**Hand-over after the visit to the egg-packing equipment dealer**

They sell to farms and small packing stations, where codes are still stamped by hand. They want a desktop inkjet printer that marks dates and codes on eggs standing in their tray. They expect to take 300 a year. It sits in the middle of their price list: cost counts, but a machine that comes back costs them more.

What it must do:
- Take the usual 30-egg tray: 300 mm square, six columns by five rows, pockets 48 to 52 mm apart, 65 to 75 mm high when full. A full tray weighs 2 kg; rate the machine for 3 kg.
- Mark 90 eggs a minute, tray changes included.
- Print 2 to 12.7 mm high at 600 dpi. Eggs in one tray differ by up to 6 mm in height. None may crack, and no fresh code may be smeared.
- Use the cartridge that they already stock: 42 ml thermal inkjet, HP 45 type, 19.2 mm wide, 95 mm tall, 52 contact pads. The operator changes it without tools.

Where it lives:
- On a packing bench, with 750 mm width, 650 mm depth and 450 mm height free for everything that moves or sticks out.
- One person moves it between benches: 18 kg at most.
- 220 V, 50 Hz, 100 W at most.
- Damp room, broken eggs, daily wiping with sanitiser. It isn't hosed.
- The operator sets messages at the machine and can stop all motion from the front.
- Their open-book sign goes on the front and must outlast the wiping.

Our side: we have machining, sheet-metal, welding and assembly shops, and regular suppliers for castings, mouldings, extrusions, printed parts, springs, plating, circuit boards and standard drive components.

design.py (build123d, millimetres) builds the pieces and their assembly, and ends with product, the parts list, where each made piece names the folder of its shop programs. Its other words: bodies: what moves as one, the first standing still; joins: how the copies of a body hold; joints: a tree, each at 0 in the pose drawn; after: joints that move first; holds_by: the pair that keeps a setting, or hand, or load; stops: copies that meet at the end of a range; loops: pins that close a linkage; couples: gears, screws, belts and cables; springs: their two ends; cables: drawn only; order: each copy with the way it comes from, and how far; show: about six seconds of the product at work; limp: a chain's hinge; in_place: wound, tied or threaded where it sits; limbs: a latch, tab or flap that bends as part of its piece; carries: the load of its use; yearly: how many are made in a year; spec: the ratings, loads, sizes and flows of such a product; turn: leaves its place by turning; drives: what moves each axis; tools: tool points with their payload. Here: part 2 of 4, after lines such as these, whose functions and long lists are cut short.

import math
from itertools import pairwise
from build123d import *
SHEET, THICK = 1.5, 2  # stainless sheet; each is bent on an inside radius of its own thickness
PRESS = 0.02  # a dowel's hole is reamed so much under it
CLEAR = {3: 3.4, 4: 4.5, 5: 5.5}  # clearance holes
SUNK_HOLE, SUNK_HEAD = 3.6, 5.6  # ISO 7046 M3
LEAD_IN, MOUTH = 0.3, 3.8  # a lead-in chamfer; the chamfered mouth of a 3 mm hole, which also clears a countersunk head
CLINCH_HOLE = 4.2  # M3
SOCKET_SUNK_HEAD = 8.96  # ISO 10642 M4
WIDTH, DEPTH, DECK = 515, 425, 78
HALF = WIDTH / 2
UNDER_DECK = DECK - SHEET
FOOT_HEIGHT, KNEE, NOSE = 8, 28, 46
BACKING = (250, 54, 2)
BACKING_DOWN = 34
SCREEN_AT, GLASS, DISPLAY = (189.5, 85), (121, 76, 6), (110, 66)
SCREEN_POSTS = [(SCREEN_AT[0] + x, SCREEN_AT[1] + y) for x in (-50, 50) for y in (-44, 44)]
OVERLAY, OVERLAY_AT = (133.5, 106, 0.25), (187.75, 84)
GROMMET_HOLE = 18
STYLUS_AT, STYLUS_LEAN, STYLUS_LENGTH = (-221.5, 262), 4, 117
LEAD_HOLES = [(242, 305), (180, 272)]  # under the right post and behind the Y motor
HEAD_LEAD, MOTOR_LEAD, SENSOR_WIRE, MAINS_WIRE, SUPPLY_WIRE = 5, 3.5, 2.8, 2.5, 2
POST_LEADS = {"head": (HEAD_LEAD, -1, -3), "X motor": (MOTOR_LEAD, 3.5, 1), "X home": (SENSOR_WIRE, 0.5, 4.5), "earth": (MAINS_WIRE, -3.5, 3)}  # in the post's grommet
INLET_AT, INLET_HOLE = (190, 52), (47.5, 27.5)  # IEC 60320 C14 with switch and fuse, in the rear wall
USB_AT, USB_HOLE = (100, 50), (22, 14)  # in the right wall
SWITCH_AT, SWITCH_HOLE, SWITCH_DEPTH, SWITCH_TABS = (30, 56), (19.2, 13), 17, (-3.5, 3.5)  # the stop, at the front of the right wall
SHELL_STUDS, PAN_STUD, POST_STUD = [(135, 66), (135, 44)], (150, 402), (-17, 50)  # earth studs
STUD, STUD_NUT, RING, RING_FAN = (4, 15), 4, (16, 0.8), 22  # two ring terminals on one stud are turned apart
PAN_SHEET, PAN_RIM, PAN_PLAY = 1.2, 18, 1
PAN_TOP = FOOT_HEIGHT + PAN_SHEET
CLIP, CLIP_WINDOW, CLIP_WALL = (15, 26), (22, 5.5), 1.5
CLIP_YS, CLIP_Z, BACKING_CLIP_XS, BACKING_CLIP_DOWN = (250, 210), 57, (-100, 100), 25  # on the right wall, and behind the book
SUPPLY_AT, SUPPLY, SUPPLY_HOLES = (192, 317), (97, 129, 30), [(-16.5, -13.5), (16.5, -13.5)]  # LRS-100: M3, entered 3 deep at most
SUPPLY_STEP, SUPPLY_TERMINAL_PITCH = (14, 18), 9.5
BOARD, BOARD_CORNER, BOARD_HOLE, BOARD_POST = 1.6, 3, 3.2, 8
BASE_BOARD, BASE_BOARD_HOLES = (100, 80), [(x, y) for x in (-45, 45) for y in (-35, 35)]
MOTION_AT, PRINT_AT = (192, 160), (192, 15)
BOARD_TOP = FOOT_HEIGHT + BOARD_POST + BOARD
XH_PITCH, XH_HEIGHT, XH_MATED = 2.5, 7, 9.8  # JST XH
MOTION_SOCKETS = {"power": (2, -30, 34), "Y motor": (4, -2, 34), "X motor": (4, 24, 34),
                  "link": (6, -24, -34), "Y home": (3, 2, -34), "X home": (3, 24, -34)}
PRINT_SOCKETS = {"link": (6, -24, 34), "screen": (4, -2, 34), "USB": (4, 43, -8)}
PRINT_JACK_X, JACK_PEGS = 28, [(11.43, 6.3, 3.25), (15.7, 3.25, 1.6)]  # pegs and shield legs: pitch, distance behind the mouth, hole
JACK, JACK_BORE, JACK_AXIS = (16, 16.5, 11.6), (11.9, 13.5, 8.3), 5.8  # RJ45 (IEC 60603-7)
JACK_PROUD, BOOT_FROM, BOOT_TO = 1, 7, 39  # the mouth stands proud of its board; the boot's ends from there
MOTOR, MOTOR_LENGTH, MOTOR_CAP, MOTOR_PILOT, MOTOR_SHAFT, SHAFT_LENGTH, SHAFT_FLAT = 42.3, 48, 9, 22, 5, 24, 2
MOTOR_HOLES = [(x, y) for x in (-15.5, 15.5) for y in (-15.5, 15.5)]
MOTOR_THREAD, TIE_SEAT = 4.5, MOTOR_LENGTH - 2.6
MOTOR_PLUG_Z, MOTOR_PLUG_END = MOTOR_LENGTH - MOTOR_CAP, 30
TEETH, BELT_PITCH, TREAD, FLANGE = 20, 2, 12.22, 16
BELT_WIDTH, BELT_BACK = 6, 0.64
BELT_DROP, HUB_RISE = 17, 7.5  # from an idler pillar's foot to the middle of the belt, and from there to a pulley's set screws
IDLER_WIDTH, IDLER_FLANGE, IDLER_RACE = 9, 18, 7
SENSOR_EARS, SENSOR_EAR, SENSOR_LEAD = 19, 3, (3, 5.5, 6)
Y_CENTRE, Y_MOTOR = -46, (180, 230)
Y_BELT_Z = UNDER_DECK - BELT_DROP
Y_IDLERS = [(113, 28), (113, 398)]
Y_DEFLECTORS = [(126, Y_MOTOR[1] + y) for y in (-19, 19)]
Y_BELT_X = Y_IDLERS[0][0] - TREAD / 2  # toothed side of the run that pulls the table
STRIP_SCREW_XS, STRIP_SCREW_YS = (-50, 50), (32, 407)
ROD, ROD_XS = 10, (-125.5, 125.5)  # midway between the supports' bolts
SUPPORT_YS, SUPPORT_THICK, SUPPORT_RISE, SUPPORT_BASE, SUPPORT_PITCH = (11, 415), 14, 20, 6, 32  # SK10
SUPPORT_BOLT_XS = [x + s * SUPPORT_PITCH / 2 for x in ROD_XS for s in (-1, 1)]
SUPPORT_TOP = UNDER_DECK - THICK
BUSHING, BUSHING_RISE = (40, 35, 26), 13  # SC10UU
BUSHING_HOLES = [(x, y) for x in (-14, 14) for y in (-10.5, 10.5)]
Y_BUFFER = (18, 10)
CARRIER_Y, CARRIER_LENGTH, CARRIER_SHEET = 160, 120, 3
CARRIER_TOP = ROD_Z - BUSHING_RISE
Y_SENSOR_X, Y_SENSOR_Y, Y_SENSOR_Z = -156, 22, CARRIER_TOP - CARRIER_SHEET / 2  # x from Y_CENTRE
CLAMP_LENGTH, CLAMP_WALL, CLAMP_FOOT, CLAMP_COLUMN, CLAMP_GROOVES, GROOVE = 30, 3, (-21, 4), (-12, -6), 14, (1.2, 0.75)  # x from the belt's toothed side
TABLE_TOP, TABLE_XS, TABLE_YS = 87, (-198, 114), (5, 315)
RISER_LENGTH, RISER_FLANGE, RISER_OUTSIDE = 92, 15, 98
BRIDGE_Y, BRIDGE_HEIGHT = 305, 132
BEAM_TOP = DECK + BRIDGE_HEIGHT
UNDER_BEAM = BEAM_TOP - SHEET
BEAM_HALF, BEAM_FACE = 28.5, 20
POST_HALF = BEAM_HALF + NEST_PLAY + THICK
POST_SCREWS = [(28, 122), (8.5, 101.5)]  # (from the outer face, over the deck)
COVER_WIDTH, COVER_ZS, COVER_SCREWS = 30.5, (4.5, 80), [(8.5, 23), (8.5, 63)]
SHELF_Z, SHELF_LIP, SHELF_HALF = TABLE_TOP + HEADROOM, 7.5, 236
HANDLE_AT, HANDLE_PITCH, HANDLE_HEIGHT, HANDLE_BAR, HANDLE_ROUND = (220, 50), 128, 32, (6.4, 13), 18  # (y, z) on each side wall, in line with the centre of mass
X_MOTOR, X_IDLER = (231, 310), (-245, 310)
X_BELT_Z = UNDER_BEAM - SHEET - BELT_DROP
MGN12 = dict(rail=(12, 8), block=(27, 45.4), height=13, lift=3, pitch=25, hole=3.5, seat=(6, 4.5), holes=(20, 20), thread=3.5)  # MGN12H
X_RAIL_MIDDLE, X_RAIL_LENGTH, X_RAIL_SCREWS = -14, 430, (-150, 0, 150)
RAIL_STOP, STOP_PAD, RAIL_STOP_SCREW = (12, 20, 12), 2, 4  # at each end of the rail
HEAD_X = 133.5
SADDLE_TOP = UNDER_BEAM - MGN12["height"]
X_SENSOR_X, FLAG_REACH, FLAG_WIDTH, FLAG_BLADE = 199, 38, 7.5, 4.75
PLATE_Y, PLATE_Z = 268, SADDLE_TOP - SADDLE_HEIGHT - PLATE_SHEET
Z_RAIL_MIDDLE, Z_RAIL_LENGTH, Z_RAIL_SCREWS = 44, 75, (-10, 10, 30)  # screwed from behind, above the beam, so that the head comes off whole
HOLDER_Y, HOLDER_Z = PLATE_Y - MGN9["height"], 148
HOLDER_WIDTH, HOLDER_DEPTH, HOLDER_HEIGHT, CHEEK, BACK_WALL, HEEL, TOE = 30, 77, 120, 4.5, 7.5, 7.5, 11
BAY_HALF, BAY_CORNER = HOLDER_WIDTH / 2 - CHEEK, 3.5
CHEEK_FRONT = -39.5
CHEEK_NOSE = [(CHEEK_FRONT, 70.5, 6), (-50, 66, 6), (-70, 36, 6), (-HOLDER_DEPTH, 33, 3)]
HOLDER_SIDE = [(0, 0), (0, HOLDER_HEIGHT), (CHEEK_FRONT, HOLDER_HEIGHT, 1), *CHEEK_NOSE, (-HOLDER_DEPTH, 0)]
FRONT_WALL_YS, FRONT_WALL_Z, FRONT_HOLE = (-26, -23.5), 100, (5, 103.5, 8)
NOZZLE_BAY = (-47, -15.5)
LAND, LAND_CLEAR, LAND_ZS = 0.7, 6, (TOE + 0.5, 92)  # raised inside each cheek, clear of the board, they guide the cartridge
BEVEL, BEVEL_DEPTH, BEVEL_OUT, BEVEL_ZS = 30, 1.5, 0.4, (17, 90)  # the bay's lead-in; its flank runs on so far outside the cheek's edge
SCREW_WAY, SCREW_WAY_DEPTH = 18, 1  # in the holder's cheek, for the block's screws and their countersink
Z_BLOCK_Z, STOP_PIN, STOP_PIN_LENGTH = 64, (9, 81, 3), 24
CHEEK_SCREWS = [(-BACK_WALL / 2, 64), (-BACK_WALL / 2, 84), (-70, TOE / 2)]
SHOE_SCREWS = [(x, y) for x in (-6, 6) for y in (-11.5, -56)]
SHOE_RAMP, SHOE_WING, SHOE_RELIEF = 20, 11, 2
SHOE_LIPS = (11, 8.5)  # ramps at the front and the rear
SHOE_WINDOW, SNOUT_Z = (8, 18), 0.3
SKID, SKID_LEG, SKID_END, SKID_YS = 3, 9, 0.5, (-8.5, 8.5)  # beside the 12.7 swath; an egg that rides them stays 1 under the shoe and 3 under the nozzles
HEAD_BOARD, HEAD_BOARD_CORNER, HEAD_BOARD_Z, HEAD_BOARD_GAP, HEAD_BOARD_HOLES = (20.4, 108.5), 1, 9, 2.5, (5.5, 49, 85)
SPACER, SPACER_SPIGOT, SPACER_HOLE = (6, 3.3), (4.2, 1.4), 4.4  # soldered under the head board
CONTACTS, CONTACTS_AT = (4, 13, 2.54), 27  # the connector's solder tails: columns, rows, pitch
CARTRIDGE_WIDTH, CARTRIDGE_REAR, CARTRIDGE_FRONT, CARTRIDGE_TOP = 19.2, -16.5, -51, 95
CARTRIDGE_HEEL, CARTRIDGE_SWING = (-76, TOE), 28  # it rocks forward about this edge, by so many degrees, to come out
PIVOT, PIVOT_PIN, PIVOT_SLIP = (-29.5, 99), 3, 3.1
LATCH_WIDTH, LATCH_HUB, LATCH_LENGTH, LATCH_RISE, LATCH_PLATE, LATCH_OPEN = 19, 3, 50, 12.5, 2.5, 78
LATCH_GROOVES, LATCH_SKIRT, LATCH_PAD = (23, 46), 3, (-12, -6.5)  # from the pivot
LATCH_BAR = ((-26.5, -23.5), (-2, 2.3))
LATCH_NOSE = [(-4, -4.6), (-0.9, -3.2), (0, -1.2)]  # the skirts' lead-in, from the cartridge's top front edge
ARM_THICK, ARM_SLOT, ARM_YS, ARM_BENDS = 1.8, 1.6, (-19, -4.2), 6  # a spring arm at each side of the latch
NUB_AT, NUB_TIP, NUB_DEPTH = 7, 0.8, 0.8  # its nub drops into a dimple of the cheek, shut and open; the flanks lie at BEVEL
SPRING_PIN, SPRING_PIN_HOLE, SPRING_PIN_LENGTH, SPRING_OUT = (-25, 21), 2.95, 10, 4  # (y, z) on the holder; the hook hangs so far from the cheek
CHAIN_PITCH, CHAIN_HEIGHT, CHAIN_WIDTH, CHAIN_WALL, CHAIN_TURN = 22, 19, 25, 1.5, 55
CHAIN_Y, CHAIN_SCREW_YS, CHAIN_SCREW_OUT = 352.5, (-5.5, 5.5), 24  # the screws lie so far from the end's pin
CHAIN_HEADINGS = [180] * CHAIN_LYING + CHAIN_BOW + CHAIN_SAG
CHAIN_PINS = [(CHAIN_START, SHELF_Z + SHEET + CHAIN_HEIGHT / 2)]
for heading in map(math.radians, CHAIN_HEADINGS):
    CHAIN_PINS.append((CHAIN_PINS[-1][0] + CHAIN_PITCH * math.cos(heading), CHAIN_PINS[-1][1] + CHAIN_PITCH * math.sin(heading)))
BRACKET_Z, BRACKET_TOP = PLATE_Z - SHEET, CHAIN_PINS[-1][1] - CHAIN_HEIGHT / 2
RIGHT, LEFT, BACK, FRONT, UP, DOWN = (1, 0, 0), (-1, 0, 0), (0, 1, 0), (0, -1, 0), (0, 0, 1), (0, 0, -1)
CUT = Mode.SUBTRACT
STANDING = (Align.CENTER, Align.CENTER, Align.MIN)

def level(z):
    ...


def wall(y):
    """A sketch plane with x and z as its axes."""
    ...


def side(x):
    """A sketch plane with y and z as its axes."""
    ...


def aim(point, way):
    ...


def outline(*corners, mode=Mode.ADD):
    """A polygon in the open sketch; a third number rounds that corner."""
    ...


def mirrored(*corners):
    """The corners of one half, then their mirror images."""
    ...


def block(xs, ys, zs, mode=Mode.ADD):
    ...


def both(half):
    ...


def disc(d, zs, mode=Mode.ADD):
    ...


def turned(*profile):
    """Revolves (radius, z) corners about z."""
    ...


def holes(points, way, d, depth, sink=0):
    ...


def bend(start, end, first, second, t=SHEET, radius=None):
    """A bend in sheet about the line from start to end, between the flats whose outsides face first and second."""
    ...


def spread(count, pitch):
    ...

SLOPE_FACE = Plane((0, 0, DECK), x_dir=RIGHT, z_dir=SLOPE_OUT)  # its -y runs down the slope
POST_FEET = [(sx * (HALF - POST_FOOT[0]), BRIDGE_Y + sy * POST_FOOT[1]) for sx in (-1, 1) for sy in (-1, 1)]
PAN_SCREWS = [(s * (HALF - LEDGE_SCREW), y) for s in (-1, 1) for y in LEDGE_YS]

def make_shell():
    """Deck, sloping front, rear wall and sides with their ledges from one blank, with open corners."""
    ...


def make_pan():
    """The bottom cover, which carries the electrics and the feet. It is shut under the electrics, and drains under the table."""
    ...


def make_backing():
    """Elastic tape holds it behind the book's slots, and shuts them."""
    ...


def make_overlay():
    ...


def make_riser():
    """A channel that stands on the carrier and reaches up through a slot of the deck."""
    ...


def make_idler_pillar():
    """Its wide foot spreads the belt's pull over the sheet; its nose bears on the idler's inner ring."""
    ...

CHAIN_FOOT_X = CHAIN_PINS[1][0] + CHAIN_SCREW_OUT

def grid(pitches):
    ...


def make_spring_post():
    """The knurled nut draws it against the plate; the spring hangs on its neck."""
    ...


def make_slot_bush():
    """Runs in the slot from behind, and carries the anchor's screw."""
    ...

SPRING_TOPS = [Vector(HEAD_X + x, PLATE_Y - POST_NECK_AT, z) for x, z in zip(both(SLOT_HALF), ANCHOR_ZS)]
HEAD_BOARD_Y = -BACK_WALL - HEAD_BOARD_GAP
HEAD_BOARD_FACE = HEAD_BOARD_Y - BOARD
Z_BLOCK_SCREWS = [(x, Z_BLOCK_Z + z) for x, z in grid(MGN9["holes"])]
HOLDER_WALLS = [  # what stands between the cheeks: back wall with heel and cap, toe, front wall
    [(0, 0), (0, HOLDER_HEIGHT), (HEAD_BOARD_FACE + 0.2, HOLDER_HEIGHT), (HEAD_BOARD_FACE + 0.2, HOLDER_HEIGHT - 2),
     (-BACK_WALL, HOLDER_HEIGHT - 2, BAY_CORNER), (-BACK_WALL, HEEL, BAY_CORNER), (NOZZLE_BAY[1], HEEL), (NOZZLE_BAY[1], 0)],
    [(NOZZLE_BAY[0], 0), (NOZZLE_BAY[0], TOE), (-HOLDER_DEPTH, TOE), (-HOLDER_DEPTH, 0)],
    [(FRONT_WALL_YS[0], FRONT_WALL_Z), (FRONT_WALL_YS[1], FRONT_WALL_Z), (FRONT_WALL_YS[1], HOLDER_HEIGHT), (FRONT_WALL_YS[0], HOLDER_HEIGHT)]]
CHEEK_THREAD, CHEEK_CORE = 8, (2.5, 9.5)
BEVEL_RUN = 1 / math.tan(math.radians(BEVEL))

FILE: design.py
BEVEL_POINT, DIMPLE = BEVEL_DEPTH + BEVEL_OUT / BEVEL_RUN, NUB_DEPTH + NUB_TIP / 2 / BEVEL_RUN  # how deep their cones' points lie
DIMPLES = [(PIVOT[0] - NUB_AT * math.cos(turn), PIVOT[1] + NUB_AT * math.sin(turn)) for turn in (0, math.radians(LATCH_OPEN))]


def bevel_line(x):
    """Runs just outside a cheek's front edge, in the plane of its land at x."""
    low, high = BEVEL_ZS
    with BuildSketch() as nose:
        outline((0, high), (CHEEK_FRONT, high), *CHEEK_NOSE, (-HOLDER_DEPTH, low), (0, low))
        offset(amount=BEVEL_OUT, kind=Kind.INTERSECTION)
    return side(x) * Wire([edge for edge in nose.edges() if edge.bounding_box().max.X < CHEEK_FRONT])


def bevel_and_dimples(x, way):
    """The cartridge's lead-in, with its run-outs, and the latch's two dimples in a land at x; way points into the metal."""
    line = bevel_line(x)
    foot = line.vertices().sort_by(Axis.Z)[0].center()
    with BuildSketch(Plane(foot)) as flank:
        outline((0, 0), (way[0] * BEVEL_POINT, 0), (0, BEVEL_POINT * BEVEL_RUN))
    sweep(flank.sketch, line, mode=CUT)
    for points, depth in (([line @ 0, line @ 1], BEVEL_POINT), ([(x, *p) for p in DIMPLES], DIMPLE)):
        with Locations(*[aim(p, way) for p in points]):
            Cone(depth * BEVEL_RUN, 0, depth, align=STANDING, mode=CUT)


def make_holder():
    """The right cheek with back wall, floor and front wall, milled from the left side."""
    with BuildPart() as holder:
        with BuildSketch(side(BAY_HALF)):
            outline(*HOLDER_SIDE)
        extrude(amount=CHEEK)
        with BuildSketch(side(BAY_HALF)):
            for corners in HOLDER_WALLS:
                outline(*corners)
        extrude(amount=-2 * BAY_HALF)
        with BuildSketch(side(BAY_HALF)):
            outline(*HOLDER_SIDE)
            with BuildSketch(mode=CUT):
                outline(*HOLDER_WALLS[0])
                offset(amount=LAND_CLEAR)
        extrude(amount=-LAND)
        with BuildSketch(side(BAY_HALF - LAND)):
            low, high = (Z_BLOCK_Z + z for z in both(SCREW_WAY / 2))
            outline((-HOLDER_DEPTH, low), (-BACK_WALL, low, LAND_CLEAR / 2), (-BACK_WALL, high, LAND_CLEAR / 2), (-HOLDER_DEPTH, high))
        extrude(amount=LAND + SCREW_WAY_DEPTH, mode=CUT)
        bevel_and_dimples(BAY_HALF - LAND, RIGHT)
        holes([(-BAY_HALF, *p) for p in CHEEK_SCREWS], RIGHT, 3, CHEEK_THREAD, MOUTH)
        holes([(-BAY_HALF, *p) for p in CHEEK_SCREWS], RIGHT, *CHEEK_CORE)
        holes([(HOLDER_WIDTH / 2, *PIVOT)], LEFT, PIVOT_PIN - PRESS, CHEEK + LAND)
        holes([(HOLDER_WIDTH / 2, *SPRING_PIN)], LEFT, SPRING_PIN_HOLE, CHEEK + LAND, MOUTH)
        holes([(x, -BACK_WALL, z) for x, z in Z_BLOCK_SCREWS], BACK, CLEAR[3], BACK_WALL, SUNK_HEAD)
        holes([(0, 0, HEAD_BOARD_Z + z) for z in HEAD_BOARD_HOLES], FRONT, 3, BACK_WALL)
        holes([(STOP_PIN[0], 0, STOP_PIN[1])], FRONT, STOP_PIN[2] - PRESS, BACK_WALL, MOUTH)
        holes([(*p, 0) for p in SHOE_SCREWS], UP, 3, TOE, MOUTH)
        holes([(FRONT_HOLE[0], FRONT_WALL_YS[0], FRONT_HOLE[1])], BACK, FRONT_HOLE[2], FRONT_WALL_YS[1] - FRONT_WALL_YS[0])
    return holder.part


CHEEK_LAND = [*((-BACK_WALL - LAND_CLEAR, z) for z in LAND_ZS), (FRONT_WALL_YS[0] - 0.5, LAND_ZS[1], LAND_CLEAR), (FRONT_WALL_YS[0] - 0.5, HOLDER_HEIGHT),
              (-HOLDER_DEPTH, HOLDER_HEIGHT), (-HOLDER_DEPTH, LAND_ZS[0])]


def make_cheek():
    with BuildPart() as cheek:
        with BuildSketch(side(0)):
            outline(*HOLDER_SIDE)
        extrude(amount=-CHEEK)
        with BuildSketch(side(0)):
            outline(*HOLDER_SIDE)
            outline(*CHEEK_LAND, mode=Mode.INTERSECT)
        extrude(amount=LAND)
        bevel_and_dimples(LAND, LEFT)
        holes([(-CHEEK, *p) for p in CHEEK_SCREWS], RIGHT, CLEAR[3], CHEEK, SUNK_HEAD)
        holes([(-CHEEK, *PIVOT)], RIGHT, PIVOT_SLIP, CHEEK + LAND, MOUTH)
        holes([(-CHEEK, *SPRING_PIN)], RIGHT, SPRING_PIN_HOLE, CHEEK + LAND, MOUTH)
    return cheek.part


def ramp_face(fold, way):
    """The upper face of a ramp of the shoe that rises toward way from the bend at fold: x runs up it."""
    cos, sin = math.cos(math.radians(SHOE_RAMP)), math.sin(math.radians(SHOE_RAMP))
    normal = Vector(UP) * cos - Vector(way) * sin
    return Plane(Vector(*fold, SHEET) - normal * SHEET, x_dir=Vector(way) * cos + Vector(UP) * sin, z_dir=normal)


def make_shoe():
    """Guards the nozzles; its wings and lips lift the head over a tall egg."""
    half, ys = HOLDER_WIDTH / 2, (SHOE_RELIEF - HOLDER_DEPTH, -SHOE_RELIEF)
    with BuildPart() as shoe:
        with BuildSketch():
            outline(*mirrored((half, 0, 1), (half, -HOLDER_DEPTH, 1)))
            with Locations((0, sum(NOZZLE_BAY) / 2)):
                RectangleRounded(*SHOE_WINDOW, 2, mode=CUT)
        extrude(amount=-SHEET)
        for s, y, length in zip((-1, 1), (-HOLDER_DEPTH, 0), SHOE_LIPS):
            wing, lip = ramp_face((s * half, 0), (s, 0, 0)), ramp_face((0, y), (0, s, 0))
            bend(*((s * half, y, SHEET) for y in ys), DOWN, -wing.z_dir)
            with BuildSketch(wing):
                outline((0, s * ys[1]), (SHOE_WING, -26 * s, 3), (SHOE_WING, -52 * s, 5), (0, s * ys[0]))
                with Locations((SHOE_WING / 2, -44 * s)):
                    SlotOverall(12, 2.5, rotation=90, mode=CUT)
            extrude(amount=-SHEET)
            bend(*((x, y, SHEET) for x in both(half - SHOE_RELIEF)), DOWN, -lip.z_dir)
            with BuildSketch(lip):
                outline((0, SHOE_RELIEF - half), (length, SHOE_RELIEF - half, 3), (length, half - SHOE_RELIEF, 3), (0, half - SHOE_RELIEF))
            extrude(amount=-SHEET)
        holes([(*p, -SHEET) for p in SHOE_SCREWS], UP, SUNK_HOLE, SHEET, SUNK_HEAD)
    return shoe.part


SKID_RAMPS = [ramp_face((s * HOLDER_WIDTH / 2, 0), (s, 0, 0)).offset(-SHEET - SKID / 2) for s in (-1, 1)]
SKID_ENDS = [ramp.from_local_coords((SKID_LEG, 0, 0)) for ramp in SKID_RAMPS]


def make_skid():
    """A wire under the shoe and its wings. A tall egg rides on two of them, so that nothing wipes its wet code."""
    knees = [(x, 0, -SHEET - SKID / 2) for x in both(HOLDER_WIDTH / 2)]
    with BuildPart() as skid:
        with BuildLine() as centre:
            Line(*knees)
            for knee, ramp, tip, way in zip(knees, SKID_RAMPS, SKID_ENDS, (LEFT, RIGHT)):
                TangentArc(knee, ramp.origin, tangent=way)
                Line(ramp.origin, tip)
        with BuildSketch(Plane(SKID_ENDS[0], z_dir=SKID_RAMPS[0].x_dir)):
            Circle(SKID / 2)
        sweep(path=centre.wire())
        chamfer([face.edge() for face in skid.faces().filter_by(GeomType.PLANE)], SKID_END)
    return skid.part


def on_latch(along, under=0):
    """A point of the latch's side view, from its pivot: so far along its top face, and so far under it."""
    rise, up = math.radians(LATCH_RISE), LATCH_HUB - under
    return -along * math.cos(rise) + up * math.sin(rise), along * math.sin(rise) + up * math.cos(rise)


def make_latch():
    """A ribbed lever. Its pad rocks the cartridge home, its skirts hold it back on the contacts, and its two sprung nubs keep it shut or open."""
    half, face, pad = LATCH_WIDTH / 2, CARTRIDGE_FRONT - PIVOT[0], CARTRIDGE_TOP - PIVOT[1]
    (root, tip), (bar_ys, bar_zs), nub = ARM_YS, LATCH_BAR, BAY_HALF - LAND + NUB_DEPTH - half
    with BuildPart() as latch:
        with BuildSketch(side(0)):
            Circle(LATCH_HUB)
            outline(on_latch(0), (*on_latch(LATCH_LENGTH), 0.8), (*on_latch(LATCH_LENGTH, LATCH_PLATE), 0.8), on_latch(-face, LATCH_PLATE),
                    (face, -LATCH_HUB), (LATCH_PAD[0] - 1, -LATCH_HUB), (LATCH_PAD[0], pad), (LATCH_PAD[1], pad), (0, -LATCH_HUB))
            Circle(PIVOT_PIN / 2 + 0.15, mode=CUT)
        extrude(amount=half, both=True)
        block(both(half), bar_ys, bar_zs)
        for s in (-1, 1):
            with BuildSketch(side(s * half)):
                outline(on_latch(-face - 1, 1), on_latch(LATCH_LENGTH - 2, 1), (bar_ys[0], bar_zs[0]), *((face + y, pad + z) for y, z in LATCH_NOSE), (face, -LATCH_HUB))
            extrude(amount=-s * LATCH_SKIRT)
            inside = half - ARM_THICK
            block((s * (inside - ARM_SLOT), s * inside), (root, tip + 1), both(LATCH_LENGTH), CUT)
            block((s * inside, s * half), (tip, tip + 1), both(LATCH_LENGTH), CUT)
            block((s * inside, s * half), (root, tip), (pad, -LATCH_HUB), CUT)
            with Locations(aim((s * half, -NUB_AT, 0), (s, 0, 0))):
                Cone(NUB_TIP / 2 + nub * BEVEL_RUN, NUB_TIP / 2, nub, align=STANDING)
        with BuildSketch(Plane((0, *on_latch(sum(LATCH_GROOVES) / 2)), x_dir=RIGHT, z_dir=(0, *on_latch(0)))):
            with GridLocations(5, 0, 3, 1):
                SlotOverall(LATCH_GROOVES[1] - LATCH_GROOVES[0], 2.4, rotation=90)
        extrude(amount=-0.8, mode=CUT)
    return latch.part


def make_board_spacer():
    with BuildPart() as spacer:
        disc(SPACER[0], (0, HEAD_BOARD_GAP))
        disc(SPACER_SPIGOT[0], (-SPACER_SPIGOT[1], 0))
        disc(SPACER[1], (-SPACER_SPIGOT[1], HEAD_BOARD_GAP), CUT)
    return spacer.part


# ---------------------------------------------------------------- boards
def peg_holes(x, edge):
    for pitch, behind, d in JACK_PEGS:
        holes([(x + u, edge + JACK_PROUD - behind, 0) for u in both(pitch / 2)], UP, d, BOARD)


def base_board(jack_x=None):
    with BuildPart() as board:
        with BuildSketch():
            RectangleRounded(*BASE_BOARD, BOARD_CORNER)
        extrude(amount=BOARD)
        holes([(*p, 0) for p in BASE_BOARD_HOLES], UP, BOARD_HOLE, BOARD)
        if jack_x:
            peg_holes(jack_x, BASE_BOARD[1] / 2)
    return board.part


def make_motion_board():
    return base_board()


def make_print_board():
    return base_board(PRINT_JACK_X)


def make_head_board():
    with BuildPart() as board:
        with BuildSketch():
            RectangleRounded(*HEAD_BOARD, HEAD_BOARD_CORNER, align=(Align.CENTER, Align.MIN))
        extrude(amount=BOARD)
        holes([(0, y, 0) for y in HEAD_BOARD_HOLES], UP, SPACER_HOLE, BOARD)
        peg_holes(0, HEAD_BOARD[1])
    return board.part


# ---------------------------------------------------------------- bought: fasteners
def shank(d, length):
    turned((0, 0), (d / 2, 0), (d / 2, 0.12 * d - length), (0.38 * d, -length), (0, -length))


def hex_socket(across, top, depth):
    with BuildSketch(level(top)) as key:
        RegularPolygon(across / 2, 6, major_radius=False)
    extrude(key.sketch, -depth, mode=CUT)


def cross_recess(d, top):
    with BuildSketch(level(top)) as mouth:
        Rectangle(d, 0.25 * d)
        Rectangle(0.25 * d, d)
    extrude(mouth.sketch, -0.36 * d, mode=CUT)


def make_button_screw(d, length):
    head, high = {3: (5.7, 1.65), 4: (7.6, 2.2), 5: (9.5, 2.75)}[d]
    with BuildPart() as screw:
        shank(d, length)
        turned((0, 0), (head / 2, 0), (head / 2, 0.15 * high), (0.41 * head, 0.6 * high, high), (0.22 * head, high), (0, high))
        hex_socket(d / 2 + 0.5, high, 0.6 * high)
    return screw.part


def make_pan_screw(d, length):
    head, high = {3: (5.6, 2.4), 5: (9.5, 3.7)}[d]
    with BuildPart() as screw:
        shank(d, length)
        turned((0, 0), (head / 2, 0), (head / 2, 0.65 * high, 0.4 * high), (0.3 * head, high), (0, high))
        cross_recess(d, high)
    return screw.part


def make_cap_screw(d, length):
    head = {3: 5.5, 4: 7}[d]
    with BuildPart() as screw:
        shank(d, length)
        turned((0, 0), (head / 2, 0), (head / 2, 0.9 * d), (head / 2 - 0.1 * d, d), (0, d))
        hex_socket(d / 2 + 1, d, 0.55 * d)
    return screw.part


def make_sunk_screw(length):
    with BuildPart() as screw:
        shank(3, length)
        turned((0, 0), (SUNK_HEAD / 2, 0), (1.5, 1.5 - SUNK_HEAD / 2), (0, 1.5 - SUNK_HEAD / 2))
        cross_recess(2.8, 0)
    return screw.part


def make_socket_sunk_screw(length):
    cone = (4 - SOCKET_SUNK_HEAD) / 2
    with BuildPart() as screw:
        shank(4, length)
        turned((0, 0), (SOCKET_SUNK_HEAD / 2, 0), (2, cone), (0, cone))
        hex_socket(2.5, 0, 1.5)
    return screw.part


def make_set_screw(length):
    with BuildPart() as screw:
        shank(3, length)
        hex_socket(1.5, 0, 2)
    return screw.part


def make_nut(d, collar=0):
    across, high = {3: (5.5, 2.4), 4: (7, 3.2), 5: (8, 4.7)}[d]
    with BuildPart() as nut:
        with BuildSketch():
            RegularPolygon(across / 2, 6, major_radius=False)
        extrude(amount=high)
        if collar:
            turned((0, high), (0.47 * across, high), (0.4 * across, high + collar), (0, high + collar))
        disc(d, (0, high + collar), CUT)
    return nut.part


def make_knurled_nut():
    with BuildPart() as nut:
        disc(6, (0, 3.9))
        turned((0, 3.9), (5.6, 3.9), (6, 4.3), (6, 6.5), (5.6, 6.9), (0, 6.9))
        disc(3, (0, 6.9), CUT)
    return nut.part


def make_stud_nut():
    """Its captive toothed washer bites the sheet."""
    plain = make_nut(STUD[0])
    washer = STUD_NUT - plain.bounding_box().size.Z
    with BuildPart() as nut:
        add(Pos(0, 0, washer) * plain)
        disc(8.5, (0, washer))
        disc(STUD[0], (0, washer), CUT)
    return nut.part


CLINCH_ZS = (-0.9, 1.5)


def make_clinch_nut():
    with BuildPart() as nut:
        disc(6.3, (0, CLINCH_ZS[1]))
        disc(CLINCH_HOLE, (CLINCH_ZS[0], 0))
        disc(3, CLINCH_ZS, CUT)
    return nut.part


def make_ring(outside, bore, length):
    with BuildPart() as ring:
        disc(outside, (0, length))
        disc(bore, (0, length), CUT)
    return ring.part


def make_pin(d, length):
    with BuildPart() as pin:
        disc(d, (0, length))
        chamfer(pin.edges().filter_by(GeomType.CIRCLE), min(0.1 * d, 0.5))
    return pin.part


def make_spring_pin():
    neck = SPRING_PIN_LENGTH - CHEEK
    with BuildPart() as pin:
        turned((0, -CHEEK), (1.2, -CHEEK), (1.5, 0.4 - CHEEK), (1.5, neck), (2.6, neck), (2.6, neck + 1.8, 1.6), (0, neck + 1.8))
    return pin.part


# ---------------------------------------------------------------- bought: guides and drives
def make_motor_stator():
    """NEMA 17: face at z = 0, shaft downward, socket toward +y."""
    tie_screw = make_pan_screw(3, 6)
    with BuildPart() as stator:
        for z, length, corner in ((0, MOTOR_CAP, 3), (MOTOR_CAP, MOTOR_LENGTH - 2 * MOTOR_CAP, 6), (MOTOR_LENGTH - MOTOR_CAP, MOTOR_CAP, 3)):
            with BuildSketch(level(z)) as section:
                Rectangle(MOTOR, MOTOR)
                chamfer(section.vertices(), corner)
            extrude(amount=length)
        disc(MOTOR_PILOT, (-2, 0))
        block(both(8), (MOTOR / 2, MOTOR_PLUG_END - 3), (MOTOR_PLUG_Z - 4, MOTOR_PLUG_Z + 4))
        block(both(6.9), (MOTOR / 2, MOTOR_PLUG_END), (MOTOR_PLUG_Z - 2.3, MOTOR_PLUG_Z + 2.3), CUT)
        disc(MOTOR_SHAFT + 0.06, (-2, MOTOR_LENGTH), CUT)
        disc(9, (MOTOR_LENGTH - 2, MOTOR_LENGTH), CUT)
        holes([(*p, 0) for p in MOTOR_HOLES], UP, 3, MOTOR_THREAD)
        holes([(*p, TIE_SEAT) for p in MOTOR_HOLES], UP, 6.2, MOTOR_LENGTH - TIE_SEAT)
        with Locations(*[(*p, TIE_SEAT) for p in MOTOR_HOLES]):
            add(tie_screw)
    return stator.part


def make_motor_rotor():
    with BuildPart() as rotor:
        disc(MOTOR_SHAFT, (-SHAFT_LENGTH, MOTOR_LENGTH - 0.5))
        chamfer(rotor.edges().filter_by(GeomType.CIRCLE), 0.4)
        block((SHAFT_FLAT, MOTOR_SHAFT), both(MOTOR_SHAFT), (-SHAFT_LENGTH, -6), CUT)
    return rotor.part


def make_motor_plug():
    with BuildPart() as plug:
        block(both(6.92), (MOTOR / 2, MOTOR_PLUG_END), (MOTOR_PLUG_Z - 2.3, MOTOR_PLUG_Z + 2.3))
    return plug.part


def tooth_gaps(half):
    with PolarLocations(TREAD / 2 - GROOVE[1] + GROOVE[0] / 2, TEETH):
        Cylinder(GROOVE[0] / 2, 2 * half, mode=CUT)


def make_pulley():
    """Its origin is the middle of the belt."""
    with BuildPart() as pulley:
        disc(TREAD, both(3.7))
        tooth_gaps(3.7)
        disc(FLANGE, (3.7, HUB_RISE + 3.7))
        disc(FLANGE, (-4.9, -3.7))
        disc(MOTOR_SHAFT + 0.02, (-4.9, HUB_RISE + 3.7), CUT)
        for way in (RIGHT, BACK):
            holes([(0, 0, HUB_RISE)], way, 3, FLANGE / 2)
    return pulley.part


def make_idler(toothed):
    half = IDLER_WIDTH / 2 - 0.2
    with BuildPart() as idler:
        disc(TREAD, both(half - 0.9))
        if toothed:
            tooth_gaps(half)
        for s in (-1, 1):
            disc(IDLER_FLANGE, (s * half, s * (half - 0.9)))
        disc(IDLER_RACE + 0.05, both(half), CUT)
    return idler.part


def belt(wheels):
    """A belt round (x, y, sense) wheels, anticlockwise; sense -1 is a wheel on the belt's back."""
    middle = (TREAD + BELT_BACK) / 2
    runs = []
    for (x0, y0, s0), (x1, y1, s1) in pairwise(wheels + wheels[:1]):
        way = math.atan2(y1 - y0, x1 - x0) - math.asin((s1 - s0) * middle / math.hypot(x1 - x0, y1 - y0))
        runs.append(Vector(math.cos(way), math.sin(way)))
    with BuildPart() as loop:
        with BuildSketch():
            for offset, mode in ((BELT_BACK / 2, Mode.ADD), (-BELT_BACK / 2, CUT)):
                touch = [[Vector(x, y) + Vector(run.Y, -run.X) * (s * middle + offset) for run in (runs[k - 1], runs[k])] for k, (x, y, s) in enumerate(wheels)]
                with BuildLine():
                    for k, (on, off) in enumerate(touch):
                        Line(touch[k - 1][1], on)
                        TangentArc(on, off, tangent=runs[k - 1])
                make_face(mode=mode)
        extrude(amount=BELT_WIDTH / 2, both=True)
    return loop.part


def make_x_belt():
    return belt([(*X_MOTOR, 1), (*X_IDLER, 1)])


def make_y_belt():
    return belt([(*Y_IDLERS[0], 1), (*Y_DEFLECTORS[0], -1), (*Y_MOTOR, 1), (*Y_DEFLECTORS[1], -1), (*Y_IDLERS[1], 1)])


def rail_groove(kind, length, gap, mode):
    width, high = kind["rail"]
    for s in (-1, 1):
        block(both(length / 2), (s * (width / 2 - 0.8 + gap), s * (width / 2 + 0.1)), (high - 3.4 + gap, high - 1.6 - gap), mode)


def rail_holes(kind, length):
    return spread(int((length - 10) // kind["pitch"]) + 1, kind["pitch"])


def make_rail(kind, length):
    """Along x, on z = 0; counterbored, or tapped through."""
    (width, high), places = kind["rail"], rail_holes(kind, length)
    with BuildPart() as rail:
        Box(length, width, high, align=STANDING)
        rail_groove(kind, length, 0, CUT)
        holes([(x, 0, 0) for x in places], UP, kind["hole"], high)
        if "seat" in kind:
            holes([(x, 0, high) for x in places], DOWN, *kind["seat"])
    return rail.part


def make_rail_block(kind):
    (rail, rail_high), (width, length), gap = kind["rail"], kind["block"], 0.03
    with BuildPart() as runner:
        block(both(length / 2 - 5), both(width / 2), (kind["lift"], kind["height"]))
        block(both(length / 2), both(width / 2 - 0.4), (kind["lift"], kind["height"] - 0.4))
        block(both(length / 2), both(rail / 2 + gap), (0, rail_high + gap), CUT)
        rail_groove(kind, length, gap, Mode.ADD)
        holes([(v, u, kind["height"]) for u, v in grid(kind["holes"])], DOWN, 3, kind["thread"])
    return runner.part


def make_rail_stop():
    """Slides onto the rail's end; its set screw draws its hooks into the rail's grooves."""
    (length, width, high), (rail, rail_high) = RAIL_STOP, MGN12["rail"]
    with BuildPart() as stop:
        block(both(length / 2), both(width / 2), (MGN12["lift"], high))
        block(both(length / 2), both(rail / 2 + 0.03), (0, rail_high + 0.03), CUT)
        rail_groove(MGN12, length, 0.03, Mode.ADD)
        holes([(length / 2 - RAIL_STOP_SCREW, 0, high)], DOWN, 3, high - rail_high)
    return stop.part


def make_stop_pad():
    length, width, high = RAIL_STOP
    with BuildPart() as pad:
        block((-length / 2, -length / 2 - STOP_PAD), both(width / 2), (MGN12["rail"][1] + 0.5, high))
    return pad.part


SUPPORT_SCREW_Z, SUPPORT_SCREW_SEAT = -SUPPORT_RISE - 8.5, 5


def make_shaft_support():
    """SK10, hanging from z = 0."""
    with BuildPart() as support:
        with BuildSketch(wall(0)):
            outline(*mirrored((21, 0), (21, -SUPPORT_BASE), (9, -SUPPORT_BASE), (9, -32.8, 1)))
        extrude(amount=SUPPORT_THICK / 2, both=True)
        holes([(0, -SUPPORT_THICK / 2, -SUPPORT_RISE)], BACK, ROD, SUPPORT_THICK)
        block(both(0.6), both(SUPPORT_THICK / 2), (-33, -SUPPORT_RISE), CUT)
        holes([(x, 0, 0) for x in both(SUPPORT_PITCH / 2)], DOWN, CLEAR[5], SUPPORT_BASE)
        holes([(0, 0, SUPPORT_SCREW_Z)], LEFT, 4, 9)
        holes([(0, 0, SUPPORT_SCREW_Z)], RIGHT, CLEAR[4], 9)
        holes([(SUPPORT_SCREW_SEAT, 0, SUPPORT_SCREW_Z)], RIGHT, 7.4, 9)
    return support.part


def make_bushing_block():
    """SC10UU, standing on its mounting face."""
    width, length, high = BUSHING
    with BuildPart() as runner:
        with BuildSketch(wall(0)):
            outline(*mirrored((width / 2, 0), (width / 2, 21), (11, 21), (7, high)))
        extrude(amount=length / 2, both=True)
        holes([(0, -length / 2, BUSHING_RISE)], BACK, ROD + 0.04, length)
        holes([(*p, 0) for p in BUSHING_HOLES], UP, 5, 12)
    return runner.part


def make_chain_link(fixed_end=False, moving_end=False):
    """Outer plates with eyes at the origin, inner plates with studs one pitch along x; it bends toward -z. The fixed end has a clip for the lead."""
    r, half, play = CHAIN_HEIGHT / 2, CHAIN_WIDTH / 2, 0.2
    inside, between = half - 2 * CHAIN_WALL - play, half - CHAIN_WALL
    turn = math.radians(CHAIN_TURN)
    heel = r * math.tan(turn / 2)
    stop = [(0, 0), (0, -r), (heel, -r), (r * math.sin(turn), -r * math.cos(turn))]
    with BuildPart() as link:
        with BuildSketch(wall(0)):
            SlotCenterPoint((CHAIN_PITCH / 2, 0), (0, 0), CHAIN_HEIGHT)
        extrude(amount=half, both=True)
        block((-r, CHAIN_PITCH + r), both(inside), both(r), CUT)
        if fixed_end or moving_end:
            middle, z = (CHAIN_PITCH - CHAIN_SCREW_OUT, r) if fixed_end else (CHAIN_SCREW_OUT, -r)
            block((middle - 7, middle + 7), both(half), (z, z * (1 - CHAIN_WALL / r)))
            holes([(middle, y, z) for y in CHAIN_SCREW_YS], (0, 0, -z), CLEAR[3], CHAIN_WALL)
            if fixed_end:
                block((middle + 4, middle + 7), both(4.5), (-2, r))
                holes([(middle + 4, 0, 0)], RIGHT, HEAD_LEAD, 3)
        else:
            block((0, CHAIN_PITCH), both(between), (r - CHAIN_WALL, r))
            block((heel + 1, CHAIN_PITCH - heel - 1), both(between), (-r, CHAIN_WALL - r))
        for s in (-1, 1):
            if not fixed_end:
                with BuildSketch(wall(s * between)):
                    Circle(r + play)
                    outline(*stop)
                extrude(amount=s * (CHAIN_WALL + 2 * play), mode=CUT)
                holes([(0, s * half, 0)], (0, -s, 0), 5.2, CHAIN_WALL)
            if not moving_end:
                with BuildSketch(wall(s * half)):
                    with Locations((CHAIN_PITCH, 0)):
                        Circle(r + play)
                        outline(*((-x, z) for x, z in stop))
                        Circle(2.5, mode=CUT)
                extrude(amount=s * (CHAIN_WALL + play), mode=CUT)
                holes([(CHAIN_PITCH, s * half, 0)], (0, -s, 0), 3, 1)
            block((CHAIN_PITCH / 2 - 1.6, CHAIN_PITCH / 2 + 1.6), (s * half, s * (half - 0.6)), (-6, -4.5), CUT)
    return link.part


# ---------------------------------------------------------------- bought: fittings and electrics
def make_handle():
    half, high = HANDLE_PITCH / 2, HANDLE_HEIGHT - HANDLE_BAR[0] / 2
    with BuildPart() as handle:
        with BuildLine(Plane.XZ):
            FilletPolyline((-half, 0), (-half, high), (half, high), (half, 0), radius=HANDLE_ROUND)
        with BuildSketch():
            with Locations((-half, 0)):
                SlotOverall(HANDLE_BAR[1], HANDLE_BAR[0], rotation=90)
        sweep()
        holes([(x, 0, 0) for x in both(half)], UP, 4, 9)
    return handle.part


def make_foot():
    with BuildPart() as foot:
        turned((1.6, 0), (7.5, 0), (6, -FOOT_HEIGHT, 2), (3.2, -FOOT_HEIGHT), (3.2, -3), (1.6, -3))
    return foot.part


def make_grommet(*leads):
    """For a hole of GROMMET_HOLE in a sheet whose top is z = 0; its membrane closes round each (d, x, y)."""
    waist = GROMMET_HOLE / 2
    with BuildPart() as grommet:
        turned((waist - 2, 2.5, 1), (waist + 2, 2.5, 1.8), (waist + 2, 0), (waist, 0), (waist, -SHEET), (waist + 1.5, -SHEET), (waist, -4), (waist - 2, -4))
        disc(GROMMET_HOLE - 2, (-1.2, -0.4))
        for d, x, y in leads:
            holes([(x, y, 0)], DOWN, d - 0.2, SHEET)
    return grommet.part


def make_cable_clip():
    """Sticks to z = 0; the leads lie side by side, along x."""
    (length, width), (wide, high) = CLIP, CLIP_WINDOW
    with BuildPart() as clip:
        Box(length, width, CLIP_WALL, align=STANDING)
        block(both(length / 4), both(wide / 2 + CLIP_WALL), (0, high + 2 * CLIP_WALL))
        block(both(length / 4), both(wide / 2), (CLIP_WALL, CLIP_WALL + high), CUT)
    return clip.part


def make_stylus():
    with BuildPart() as stylus:
        turned((0, 0), (0.8, 0, 0.5), (2.5, 12), (2.5, STYLUS_LENGTH, 1), (0, STYLUS_LENGTH))
        with BuildSketch(wall(0)):
            outline((2, 80), (4.8, 90), (3.8, 90), (2, 86))
        extrude(amount=1.2, both=True)
    return stylus.part


SCREEN_SOCKET = Pos(-42, 26, -GLASS[2] - BOARD) * Rot(180, 0, 0)


def make_screen():
    """Glass flush with z = 0, on a board with its socket underneath."""
    under, socket = -GLASS[2] - BOARD, make_socket(4)
    with BuildPart() as screen:
        add(SCREEN_SOCKET * socket)
        block(both(GLASS[0] / 2 - 0.2), both(GLASS[1] / 2 - 0.2), (-GLASS[2], 0))
        block(both(GLASS[0] / 2), both(49), (under, -GLASS[2]))
        block((-10, 30), (-15, 15), (under - 2, under))
        holes([(x - SCREEN_AT[0], y - SCREEN_AT[1], under) for x, y in SCREEN_POSTS], UP, BOARD_HOLE, BOARD)
    return screen.part


SUPPLY_TERMINALS = dict(zip(("+V", "+V2", "-V", "-V2", "earth", "N", "L"), spread(7, SUPPLY_TERMINAL_PITCH)))


def make_supply():
    """Enclosed, with a covered terminal strip at its +y end."""
    (width, length, high), (step, low) = SUPPLY, SUPPLY_STEP
    with BuildPart() as supply:
        Box(width, length, high, align=STANDING)
        block(both(width / 2), (length / 2 - step, length / 2), (low, high), CUT)
        for x in spread(8, SUPPLY_TERMINAL_PITCH):
            block((x - 0.6, x + 0.6), (length / 2 - step, length / 2), (low, low + 6))
        with BuildSketch(level(high)):
            with Locations((0, -step / 2)), GridLocations(8, 34, 10, 3):
                SlotOverall(28, 3, rotation=90)
        extrude(amount=-0.8, mode=CUT)
        holes([(*p, 0) for p in SUPPLY_HOLES], UP, 3, 4)
    return supply.part


def panel_catches(half, width):
    """A sprung barb at each side of a snap-in part, which catches behind the sheet."""
    for s in (-1, 1):
        with BuildSketch(side(0)) as barb:
            outline((s * (half - 0.5), -SHEET - 0.05), (s * (half + 0.6), -SHEET - 0.05), (s * (half - 0.5), -SHEET - 8))
        extrude(barb.sketch, width / 2, both=True)


INLET_TABS, INLET_DEPTH = dict(zip(("earth", "N", "L"), spread(3, 12))), 28

def make_inlet():
    """The panel's outside is z = 0: socket, fuse drawer and rocker in a row."""
    with BuildPart() as inlet:
        with BuildSketch():
            RectangleRounded(INLET_HOLE[0] + 4, INLET_HOLE[1] + 4, 2)
        extrude(amount=2.5)
        with BuildSketch():
            RectangleRounded(INLET_HOLE[0] - 0.2, INLET_HOLE[1] - 0.2, 1)
        extrude(amount=-20)
        panel_catches(INLET_HOLE[1] / 2, 20)
        with BuildSketch(level(2.5)):
            outline((-22, -7), (-17, -12), (-5, -12), (-5, 12), (-17, 12), (-22, 7))
            with Locations((-15, 0), (-11, -7), (-11, 7)):
                Rectangle(4, 2, mode=CUT)
        extrude(amount=-16, mode=CUT)
        block((-3, 6), both(11), (2, 2.5), CUT)
        with BuildSketch(side(10)):
            outline((-8, 2.5), (8, 2.5), (8, 6.5), (-8, 3.5))
        extrude(amount=11)
        for x in INLET_TABS.values():
            block((x - 1.5, x + 1.5), both(3.5), (-INLET_DEPTH, -20))
    return inlet.part


USB_DEPTH = 24


def make_usb_socket():
    with BuildPart() as socket:
        with BuildSketch():
            RectangleRounded(USB_HOLE[0] + 4, USB_HOLE[1] + 4, 2)
        extrude(amount=2)
        with BuildSketch():
            RectangleRounded(USB_HOLE[0] - 0.2, USB_HOLE[1] - 0.2, 1)
        extrude(amount=-USB_DEPTH)
        panel_catches(USB_HOLE[1] / 2, 8)
        block(both(6.25), both(2.56), (-7, 2), CUT)  # USB type A
        block(both(5.5), (0.3, 2.1), (-7, 1.5))
    return socket.part


def make_stop_switch():
    """A rocker; the panel's outside is z = 0."""
    length, width = SWITCH_HOLE
    with BuildPart() as switch:
        with BuildSketch():
            RectangleRounded(length + 2, width + 2, 1)
        extrude(amount=2)
        with BuildSketch():
            RectangleRounded(length - 0.2, width - 0.2, 0.5)
        extrude(amount=-11)
        panel_catches(width / 2, 8)
        with BuildSketch(wall(0)):
            outline((-8, 2), (8, 2), (8, 5), (0, 3), (-8, 2.5))
        extrude(amount=5, both=True)
        for x in SWITCH_TABS:
            block((x - 0.4, x + 0.4), both(2.4), (-SWITCH_DEPTH, -11))
    return switch.part


def make_ring_terminal():
    with BuildPart() as terminal:
        with BuildSketch():
            Circle(4)
            outline((0, -2), (8, -2), (8, 2), (0, 2))
            Circle(2.15, mode=CUT)
        extrude(amount=RING[1])
        block((7, RING[0]), both(2.5), (0, 4))
    return terminal.part


def make_sensor():
    """A light barrier: a blade passes along x between its prongs."""
    with BuildPart() as sensor:
        with BuildSketch():
            SlotOverall(SENSOR_EARS + 7, 7)
        extrude(amount=SENSOR_EAR)
        block(both(3), both(6.8), (0, 12))
        block(both(3), both(3), (4.5, 12), CUT)
        holes([(x, 0, 0) for x in both(SENSOR_EARS / 2)], UP, 3.2, SENSOR_EAR)
    return sensor.part


def make_socket(ways):
    half = (ways - 1) * XH_PITCH / 2 + 2.45
    with BuildPart() as socket:
        block(both(half), (-3.4, 2.35), (0, XH_HEIGHT))
        block(both(half - 0.8), (-2.6, 1.55), (2, XH_HEIGHT), CUT)
        block(both(1), (1.55, 2.35), (3, XH_HEIGHT), CUT)
    return socket.part


def make_plug(ways):
    half = (ways - 1) * XH_PITCH / 2 + 1.6
    with BuildPart() as plug:
        block(both(half), (-2.55, 1.5), (2, XH_MATED))
        block(both(0.9), (1.5, 2.3), (3.2, XH_MATED))
    return plug.part


def make_jack():
    """On the board at z = 0, its mouth at y = 0 facing +y."""
    with BuildPart() as jack:
        block(both(JACK[0] / 2), (-JACK[1], 0), (0, JACK[2]))
        block(both(JACK_BORE[0] / 2), (-JACK_BORE[1], 0), (JACK_AXIS - JACK_BORE[2] / 2, JACK_AXIS + JACK_BORE[2] / 2), CUT)
        block(both(3.1), (-6, 0), (JACK_AXIS, JACK[2] - 0.5), CUT)
    return jack.part


def make_lead_plug():
    half = JACK_BORE[2] / 2 - 0.05
    with BuildPart() as plug:
        block(both(JACK_BORE[0] / 2 - 0.1), (-JACK_BORE[1], BOOT_FROM), (JACK_AXIS - half, JACK_AXIS + half))
        block(both(1.6), (-5, BOOT_FROM - 1), (JACK_AXIS, JACK[2] - 0.7))
    return plug.part


def make_lead_boot():
    neck = BOOT_FROM + 16
    with BuildPart() as boot:
        for y, size in ((BOOT_FROM + 9, (13, 10.5)), (neck, (9.6, 8.6))):
            with BuildSketch(wall(y)):
                with Locations((0, JACK_AXIS)):
                    RectangleRounded(*size, 2)
        loft()
        extrude(boot.faces().sort_by(Axis.Y)[0], 9)
        with Locations(aim((0, 0, JACK_AXIS), BACK)):
            disc(7, (neck, BOOT_TO))
            for y in range(neck + 1, BOOT_TO, 4):
                disc(9.2, (y, y + 3))
    return boot.part


def make_contact_block():
    """The HP 45 connector."""
    columns, rows, pitch = CONTACTS
    high = HEAD_BOARD_FACE - CARTRIDGE_REAR
    with BuildPart() as contacts:
        Box(columns * pitch + 1, rows * pitch + 1, high - 2, align=STANDING)
        with GridLocations(pitch, pitch, columns, rows):
            Cylinder(0.5, high, align=STANDING)
    return contacts.part


NOZZLE = (0, sum(NOZZLE_BAY) / 2, SNOUT_Z)


def make_cartridge():
    """42 ml thermal inkjet cartridge (HP 45 type), in the holder's coordinates: snout down, contacts to the rear."""
    rear, top, snout = CARTRIDGE_REAR, CARTRIDGE_TOP, NOZZLE_BAY[0]
    with BuildPart() as cartridge:
        with BuildSketch(side(0)):
            outline((rear, NOZZLE[2], 1), (rear, top - 10), (rear - 16, top - 7), (rear - 19, top), (CARTRIDGE_FRONT, top), (CARTRIDGE_FRONT, 74, 3), (-60, 68, 3),
                    (-79, 36, 8), (*CARTRIDGE_HEEL, 2), (snout, TOE), (snout, NOZZLE[2], 1))
        extrude(amount=CARTRIDGE_WIDTH / 2, both=True)
        with Locations(NOZZLE):
            Box(7, 14, 0.4)
    return cartridge.part


# ---------------------------------------------------------------- places
AT_MEMBER = Pos(Y_CENTRE, 0, UNDER_DECK)
AT_CARRIER = Pos(Y_CENTRE, CARRIER_Y, CARRIER_TOP)
AT_TABLE = Pos(Y_CENTRE, CARRIER_Y, TABLE_TOP)
AT_CLAMP = Pos(Y_BELT_X, CARRIER_Y, CARRIER_TOP)
AT_SUPPORTS = [Pos(Y_CENTRE + x, y, SUPPORT_TOP) for x in ROD_XS for y in SUPPORT_YS]
AT_MOTORS = [Pos(*X_MOTOR, BEAM_TOP), Pos(*Y_MOTOR, DECK)]
AT_PULLEYS = [Pos(*X_MOTOR, X_BELT_Z), Pos(*Y_MOTOR, Y_BELT_Z)]
AT_AXLES = [Pos(*X_IDLER, BEAM_TOP), *(Pos(*p, DECK) for p in Y_IDLERS + Y_DEFLECTORS)]
AT_IDLERS = [Pos(*X_IDLER, X_BELT_Z), *(Pos(*p, Y_BELT_Z) for p in Y_IDLERS + Y_DEFLECTORS)]
AT_RISERS = [AT_CARRIER * Rot(0, 0, turn) * Pos(RISER_OUTSIDE, 0) for turn in (180, 0)]
MOTOR_SCREWS = [at * Pos(*p) for at in AT_MOTORS for p in MOTOR_HOLES]
AT_SENSORS = [Plane((X_SENSOR_X, BRIDGE_Y + BEAM_HALF - SHEET, SADDLE_TOP + SHEET / 2), x_dir=RIGHT, z_dir=FRONT).location,
              Plane((Y_CENTRE + Y_SENSOR_X, Y_SENSOR_Y, Y_SENSOR_Z), x_dir=FRONT, z_dir=RIGHT).location]
AT_X_RAIL = Pos(X_RAIL_MIDDLE, BRIDGE_Y, UNDER_BEAM) * Rot(180, 0, 0)
AT_RAIL_STOPS = [AT_X_RAIL * Rot(0, 0, turn) * Pos((X_RAIL_LENGTH - RAIL_STOP[0]) / 2, 0) for turn in (180, 0)]
AT_SADDLE = Pos(HEAD_X, BRIDGE_Y, SADDLE_TOP)
AT_Z_RAIL = Plane((HEAD_X, PLATE_Y, PLATE_Z + Z_RAIL_MIDDLE), x_dir=UP, z_dir=FRONT).location
AT_HOLDER = Pos(HEAD_X, HOLDER_Y, HOLDER_Z)
AT_HEAD_BOARD = AT_HOLDER * Pos(0, HEAD_BOARD_Y, HEAD_BOARD_Z) * Rot(90, 0, 0)
AT_ANCHORS = [aim((top.X, PLATE_Y, top.Z), FRONT) for top in SPRING_TOPS]
AT_JACKS = [AT_HEAD_BOARD * Pos(0, HEAD_BOARD[1] + JACK_PROUD, BOARD), Pos(PRINT_AT[0] + PRINT_JACK_X, PRINT_AT[1] + BASE_BOARD[1] / 2 + JACK_PROUD, BOARD_TOP)]
AT_LINKS = [Pos(x, CHAIN_Y, z) * Rot(0, -heading, 0) for (x, z), heading in zip(CHAIN_PINS, CHAIN_HEADINGS + [0])]
AT_STYLUS = Pos(STYLUS_AT[0] + (DECK - PAN_TOP) * math.tan(math.radians(STYLUS_LEAN)), STYLUS_AT[1], PAN_TOP + 0.03) * Rot(0, -STYLUS_LEAN, 0)
AT_INLET = Plane((INLET_AT[0], DEPTH, INLET_AT[1]), x_dir=RIGHT, z_dir=BACK).location
AT_HANDLES = [Plane((s * HALF, *HANDLE_AT), x_dir=BACK, z_dir=(s, 0, 0)).location for s in (-1, 1)]
AT_USB, AT_SWITCH = (Plane((HALF, *at), x_dir=BACK, z_dir=RIGHT).location for at in (USB_AT, SWITCH_AT))
AT_CLIPS = [*(Plane((HALF - SHEET, y, CLIP_Z), x_dir=FRONT, z_dir=LEFT).location for y in CLIP_YS),
            *(SLOPE_FACE.location * Pos(x, -BACKING_CLIP_DOWN, -SHEET - BACKING[2]) * Rot(180, 0, 0) for x in BACKING_CLIP_XS)]
AT_STUDS = [*(Plane((x, DEPTH, z), x_dir=RIGHT, z_dir=FRONT).location for x, z in SHELL_STUDS), Pos(*PAN_STUD, FOOT_HEIGHT),
            Plane((HALF, BRIDGE_Y - POST_STUD[0], DECK + POST_STUD[1]), x_dir=DOWN, z_dir=LEFT).location]
STUD_STACKS = [(SHEET, [0]), (SHEET, both(RING_FAN)), (PAN_SHEET, both(RING_FAN)), (THICK, [0])]  # each stud's sheet, and the turns of its terminals
AT_EARTHS = [at * Pos(0, 0, t + STUD_NUT + k * RING[1]) * Rot(0, 0, turn) for at, (t, turns) in zip(AT_STUDS, STUD_STACKS) for k, turn in enumerate(turns)]
CHAIN_SCREWS = [Pos(x, CHAIN_Y + y, z) for x, z in ((CHAIN_FOOT_X, SHELF_Z + SHEET), (HEAD_X, BRACKET_TOP)) for y in CHAIN_SCREW_YS]
STRIP_SCREWS = [Pos(Y_CENTRE + x, y, DECK) for y in STRIP_SCREW_YS for x in STRIP_SCREW_XS]
AT_SCREEN = Pos(*SCREEN_AT, DECK)
SOCKETS = {f"{board} {name}": (ways, Pos(at[0] + x, at[1] + y, BOARD_TOP) * Rot(0, 0, 90 * (name == "USB")))
           for board, at, sockets in (("motion", MOTION_AT, MOTION_SOCKETS), ("print", PRINT_AT, PRINT_SOCKETS)) for name, (ways, x, y) in sockets.items()}
AT_SOCKETS = {n: [at for ways, at in SOCKETS.values() if ways == n] for n in (2, 3, 4, 6)}
SUPPORT_BOLTS = [Pos(Y_CENTRE + x, y, DECK) for y in SUPPORT_YS for x in SUPPORT_BOLT_XS]
AT_CORNERS = [aim((sx * (HALF - x), BRIDGE_Y + sy * POST_HALF, DECK + z), (0, sy, 0)) for sy in (-1, 1) for x, z in POST_SCREWS for sx in (-1, 1)]
AT_COVER = [aim((HALF - x, BRIDGE_Y - POST_HALF - SHEET, DECK + z), FRONT) for x, z in COVER_SCREWS]


def under(drop):
    """Turned over, so far below."""
    return Pos(0, 0, -drop) * Rot(180, 0, 0)


if __name__ == "__main__":
    button_3x4, button_3x5, button_3x6, button_3x8, button_3x10 = (make_button_screw(3, length) for length in (4, 5, 6, 8, 10))
    button_4x8, button_5x12, sunk_4x8 = make_button_screw(4, 8), make_button_screw(5, 12), make_socket_sunk_screw(8)
    sunk_5, sunk_6, sunk_10, sunk_30 = (make_sunk_screw(length) for length in (5, 6, 10, 30))
    clinch_3, nut_3, stud_nut, clip, skid = make_clinch_nut(), make_nut(3), make_stud_nut(), make_cable_clip(), make_skid()
    lock_nut_3, lock_nut_4, lock_nut_5 = make_nut(3, 1.6), make_nut(4, 1.8), make_nut(5, 1.5)
    pan_3x6, pan_5x20 = make_pan_screw(3, 6), make_pan_screw(5, 20)
    cap_3x8, cap_4x12 = make_cap_screw(3, 8), make_cap_screw(4, 12)
    set_4, set_5, set_12, knurled_nut = make_set_screw(4), make_set_screw(5), make_set_screw(12), make_knurled_nut()
    screen_post, board_post, stud = make_ring(CLINCH_HOLE, 3, GLASS[2]), make_ring(CLINCH_HOLE, 3, BOARD_POST), make_pin(*STUD)
    foot, terminal, sensor, riser, pillar = make_foot(), make_ring_terminal(), make_sensor(), make_riser(), make_idler_pillar()
    support, bushing, y_buffer = make_shaft_support(), make_bushing_block(), make_ring(Y_BUFFER[0], 0.97 * ROD, Y_BUFFER[1])
    rail_stop, stop_pad, handle = make_rail_stop(), make_stop_pad(), make_handle()
    rod = make_pin(ROD, SUPPORT_YS[1] - SUPPORT_YS[0] + SUPPORT_THICK)
    stator, rotor, motor_plug, pulley = make_motor_stator(), make_motor_rotor(), make_motor_plug(), make_pulley()
    toothed_idler, smooth_idler, race = make_idler(True), make_idler(False), make_ring(IDLER_RACE, 3.05, IDLER_WIDTH)
    spring_post, slot_bush, spring_pin, board_spacer = make_spring_post(), make_slot_bush(), make_spring_pin(), make_board_spacer()
    jack, lead_plug, lead_boot, link = make_jack(), make_lead_plug(), make_lead_boot(), make_chain_link()
    sockets, plugs = ({n: make(n) for n in AT_SOCKETS} for make in (make_socket, make_plug))
    assembly = Compound(children=[
        Pos(0, 0, 0) * make_shell(),  # Shell-1
        SLOPE_FACE.location * Pos(0, -BACKING_DOWN, -SHEET - BACKING[2]) * make_backing(),  # Book backing-1
        Pos(*OVERLAY_AT, DECK) * make_overlay(),  # Overlay-1
        AT_SCREEN * make_screen(),  # Screen-1
        *[Pos(*p, DECK) * under(0) * screen_post for p in SCREEN_POSTS],  # Screen standoff
        *[Pos(*p, DECK) * under(GLASS[2] + BOARD) * button_3x6 for p in SCREEN_POSTS],  # Screen screw
        *[Pos(*p, DECK) * under(SHEET) * clinch_3 for p in POST_FEET],  # Deck nut
        Pos(*LEAD_HOLES[0], DECK) * make_grommet(*POST_LEADS.values()),  # Post grommet-1
        Pos(*LEAD_HOLES[1], DECK) * make_grommet((MOTOR_LEAD, 0, 0)),  # Motor grommet-1
        Pos(*STYLUS_AT, DECK) * make_grommet((5, 0, 0)),  # Stylus grommet-1
        AT_STYLUS * make_stylus(),  # Stylus-1
        AT_INLET * make_inlet(),  # Mains inlet-1
        AT_USB * make_usb_socket(),  # USB socket-1
        AT_SWITCH * make_stop_switch(),  # Stop switch-1
        *[at * clip for at in AT_CLIPS],  # Cable clip
        *[at * stud for at in AT_STUDS],  # Earth stud
        *[at * Pos(0, 0, t) * stud_nut for at, (t, turns) in zip(AT_STUDS, STUD_STACKS)],  # Stud nut
        *[at * terminal for at in AT_EARTHS],  # Ring terminal
        *[at * Pos(0, 0, t + STUD_NUT + len(turns) * RING[1]) * lock_nut_4 for at, (t, turns) in zip(AT_STUDS, STUD_STACKS)],  # Earth nut
        Pos(0, 0, FOOT_HEIGHT) * make_pan(),  # Pan-1
        *[Pos(*p, PAN_TOP + SHEET) * clinch_3 for p in PAN_SCREWS],  # Pan nut
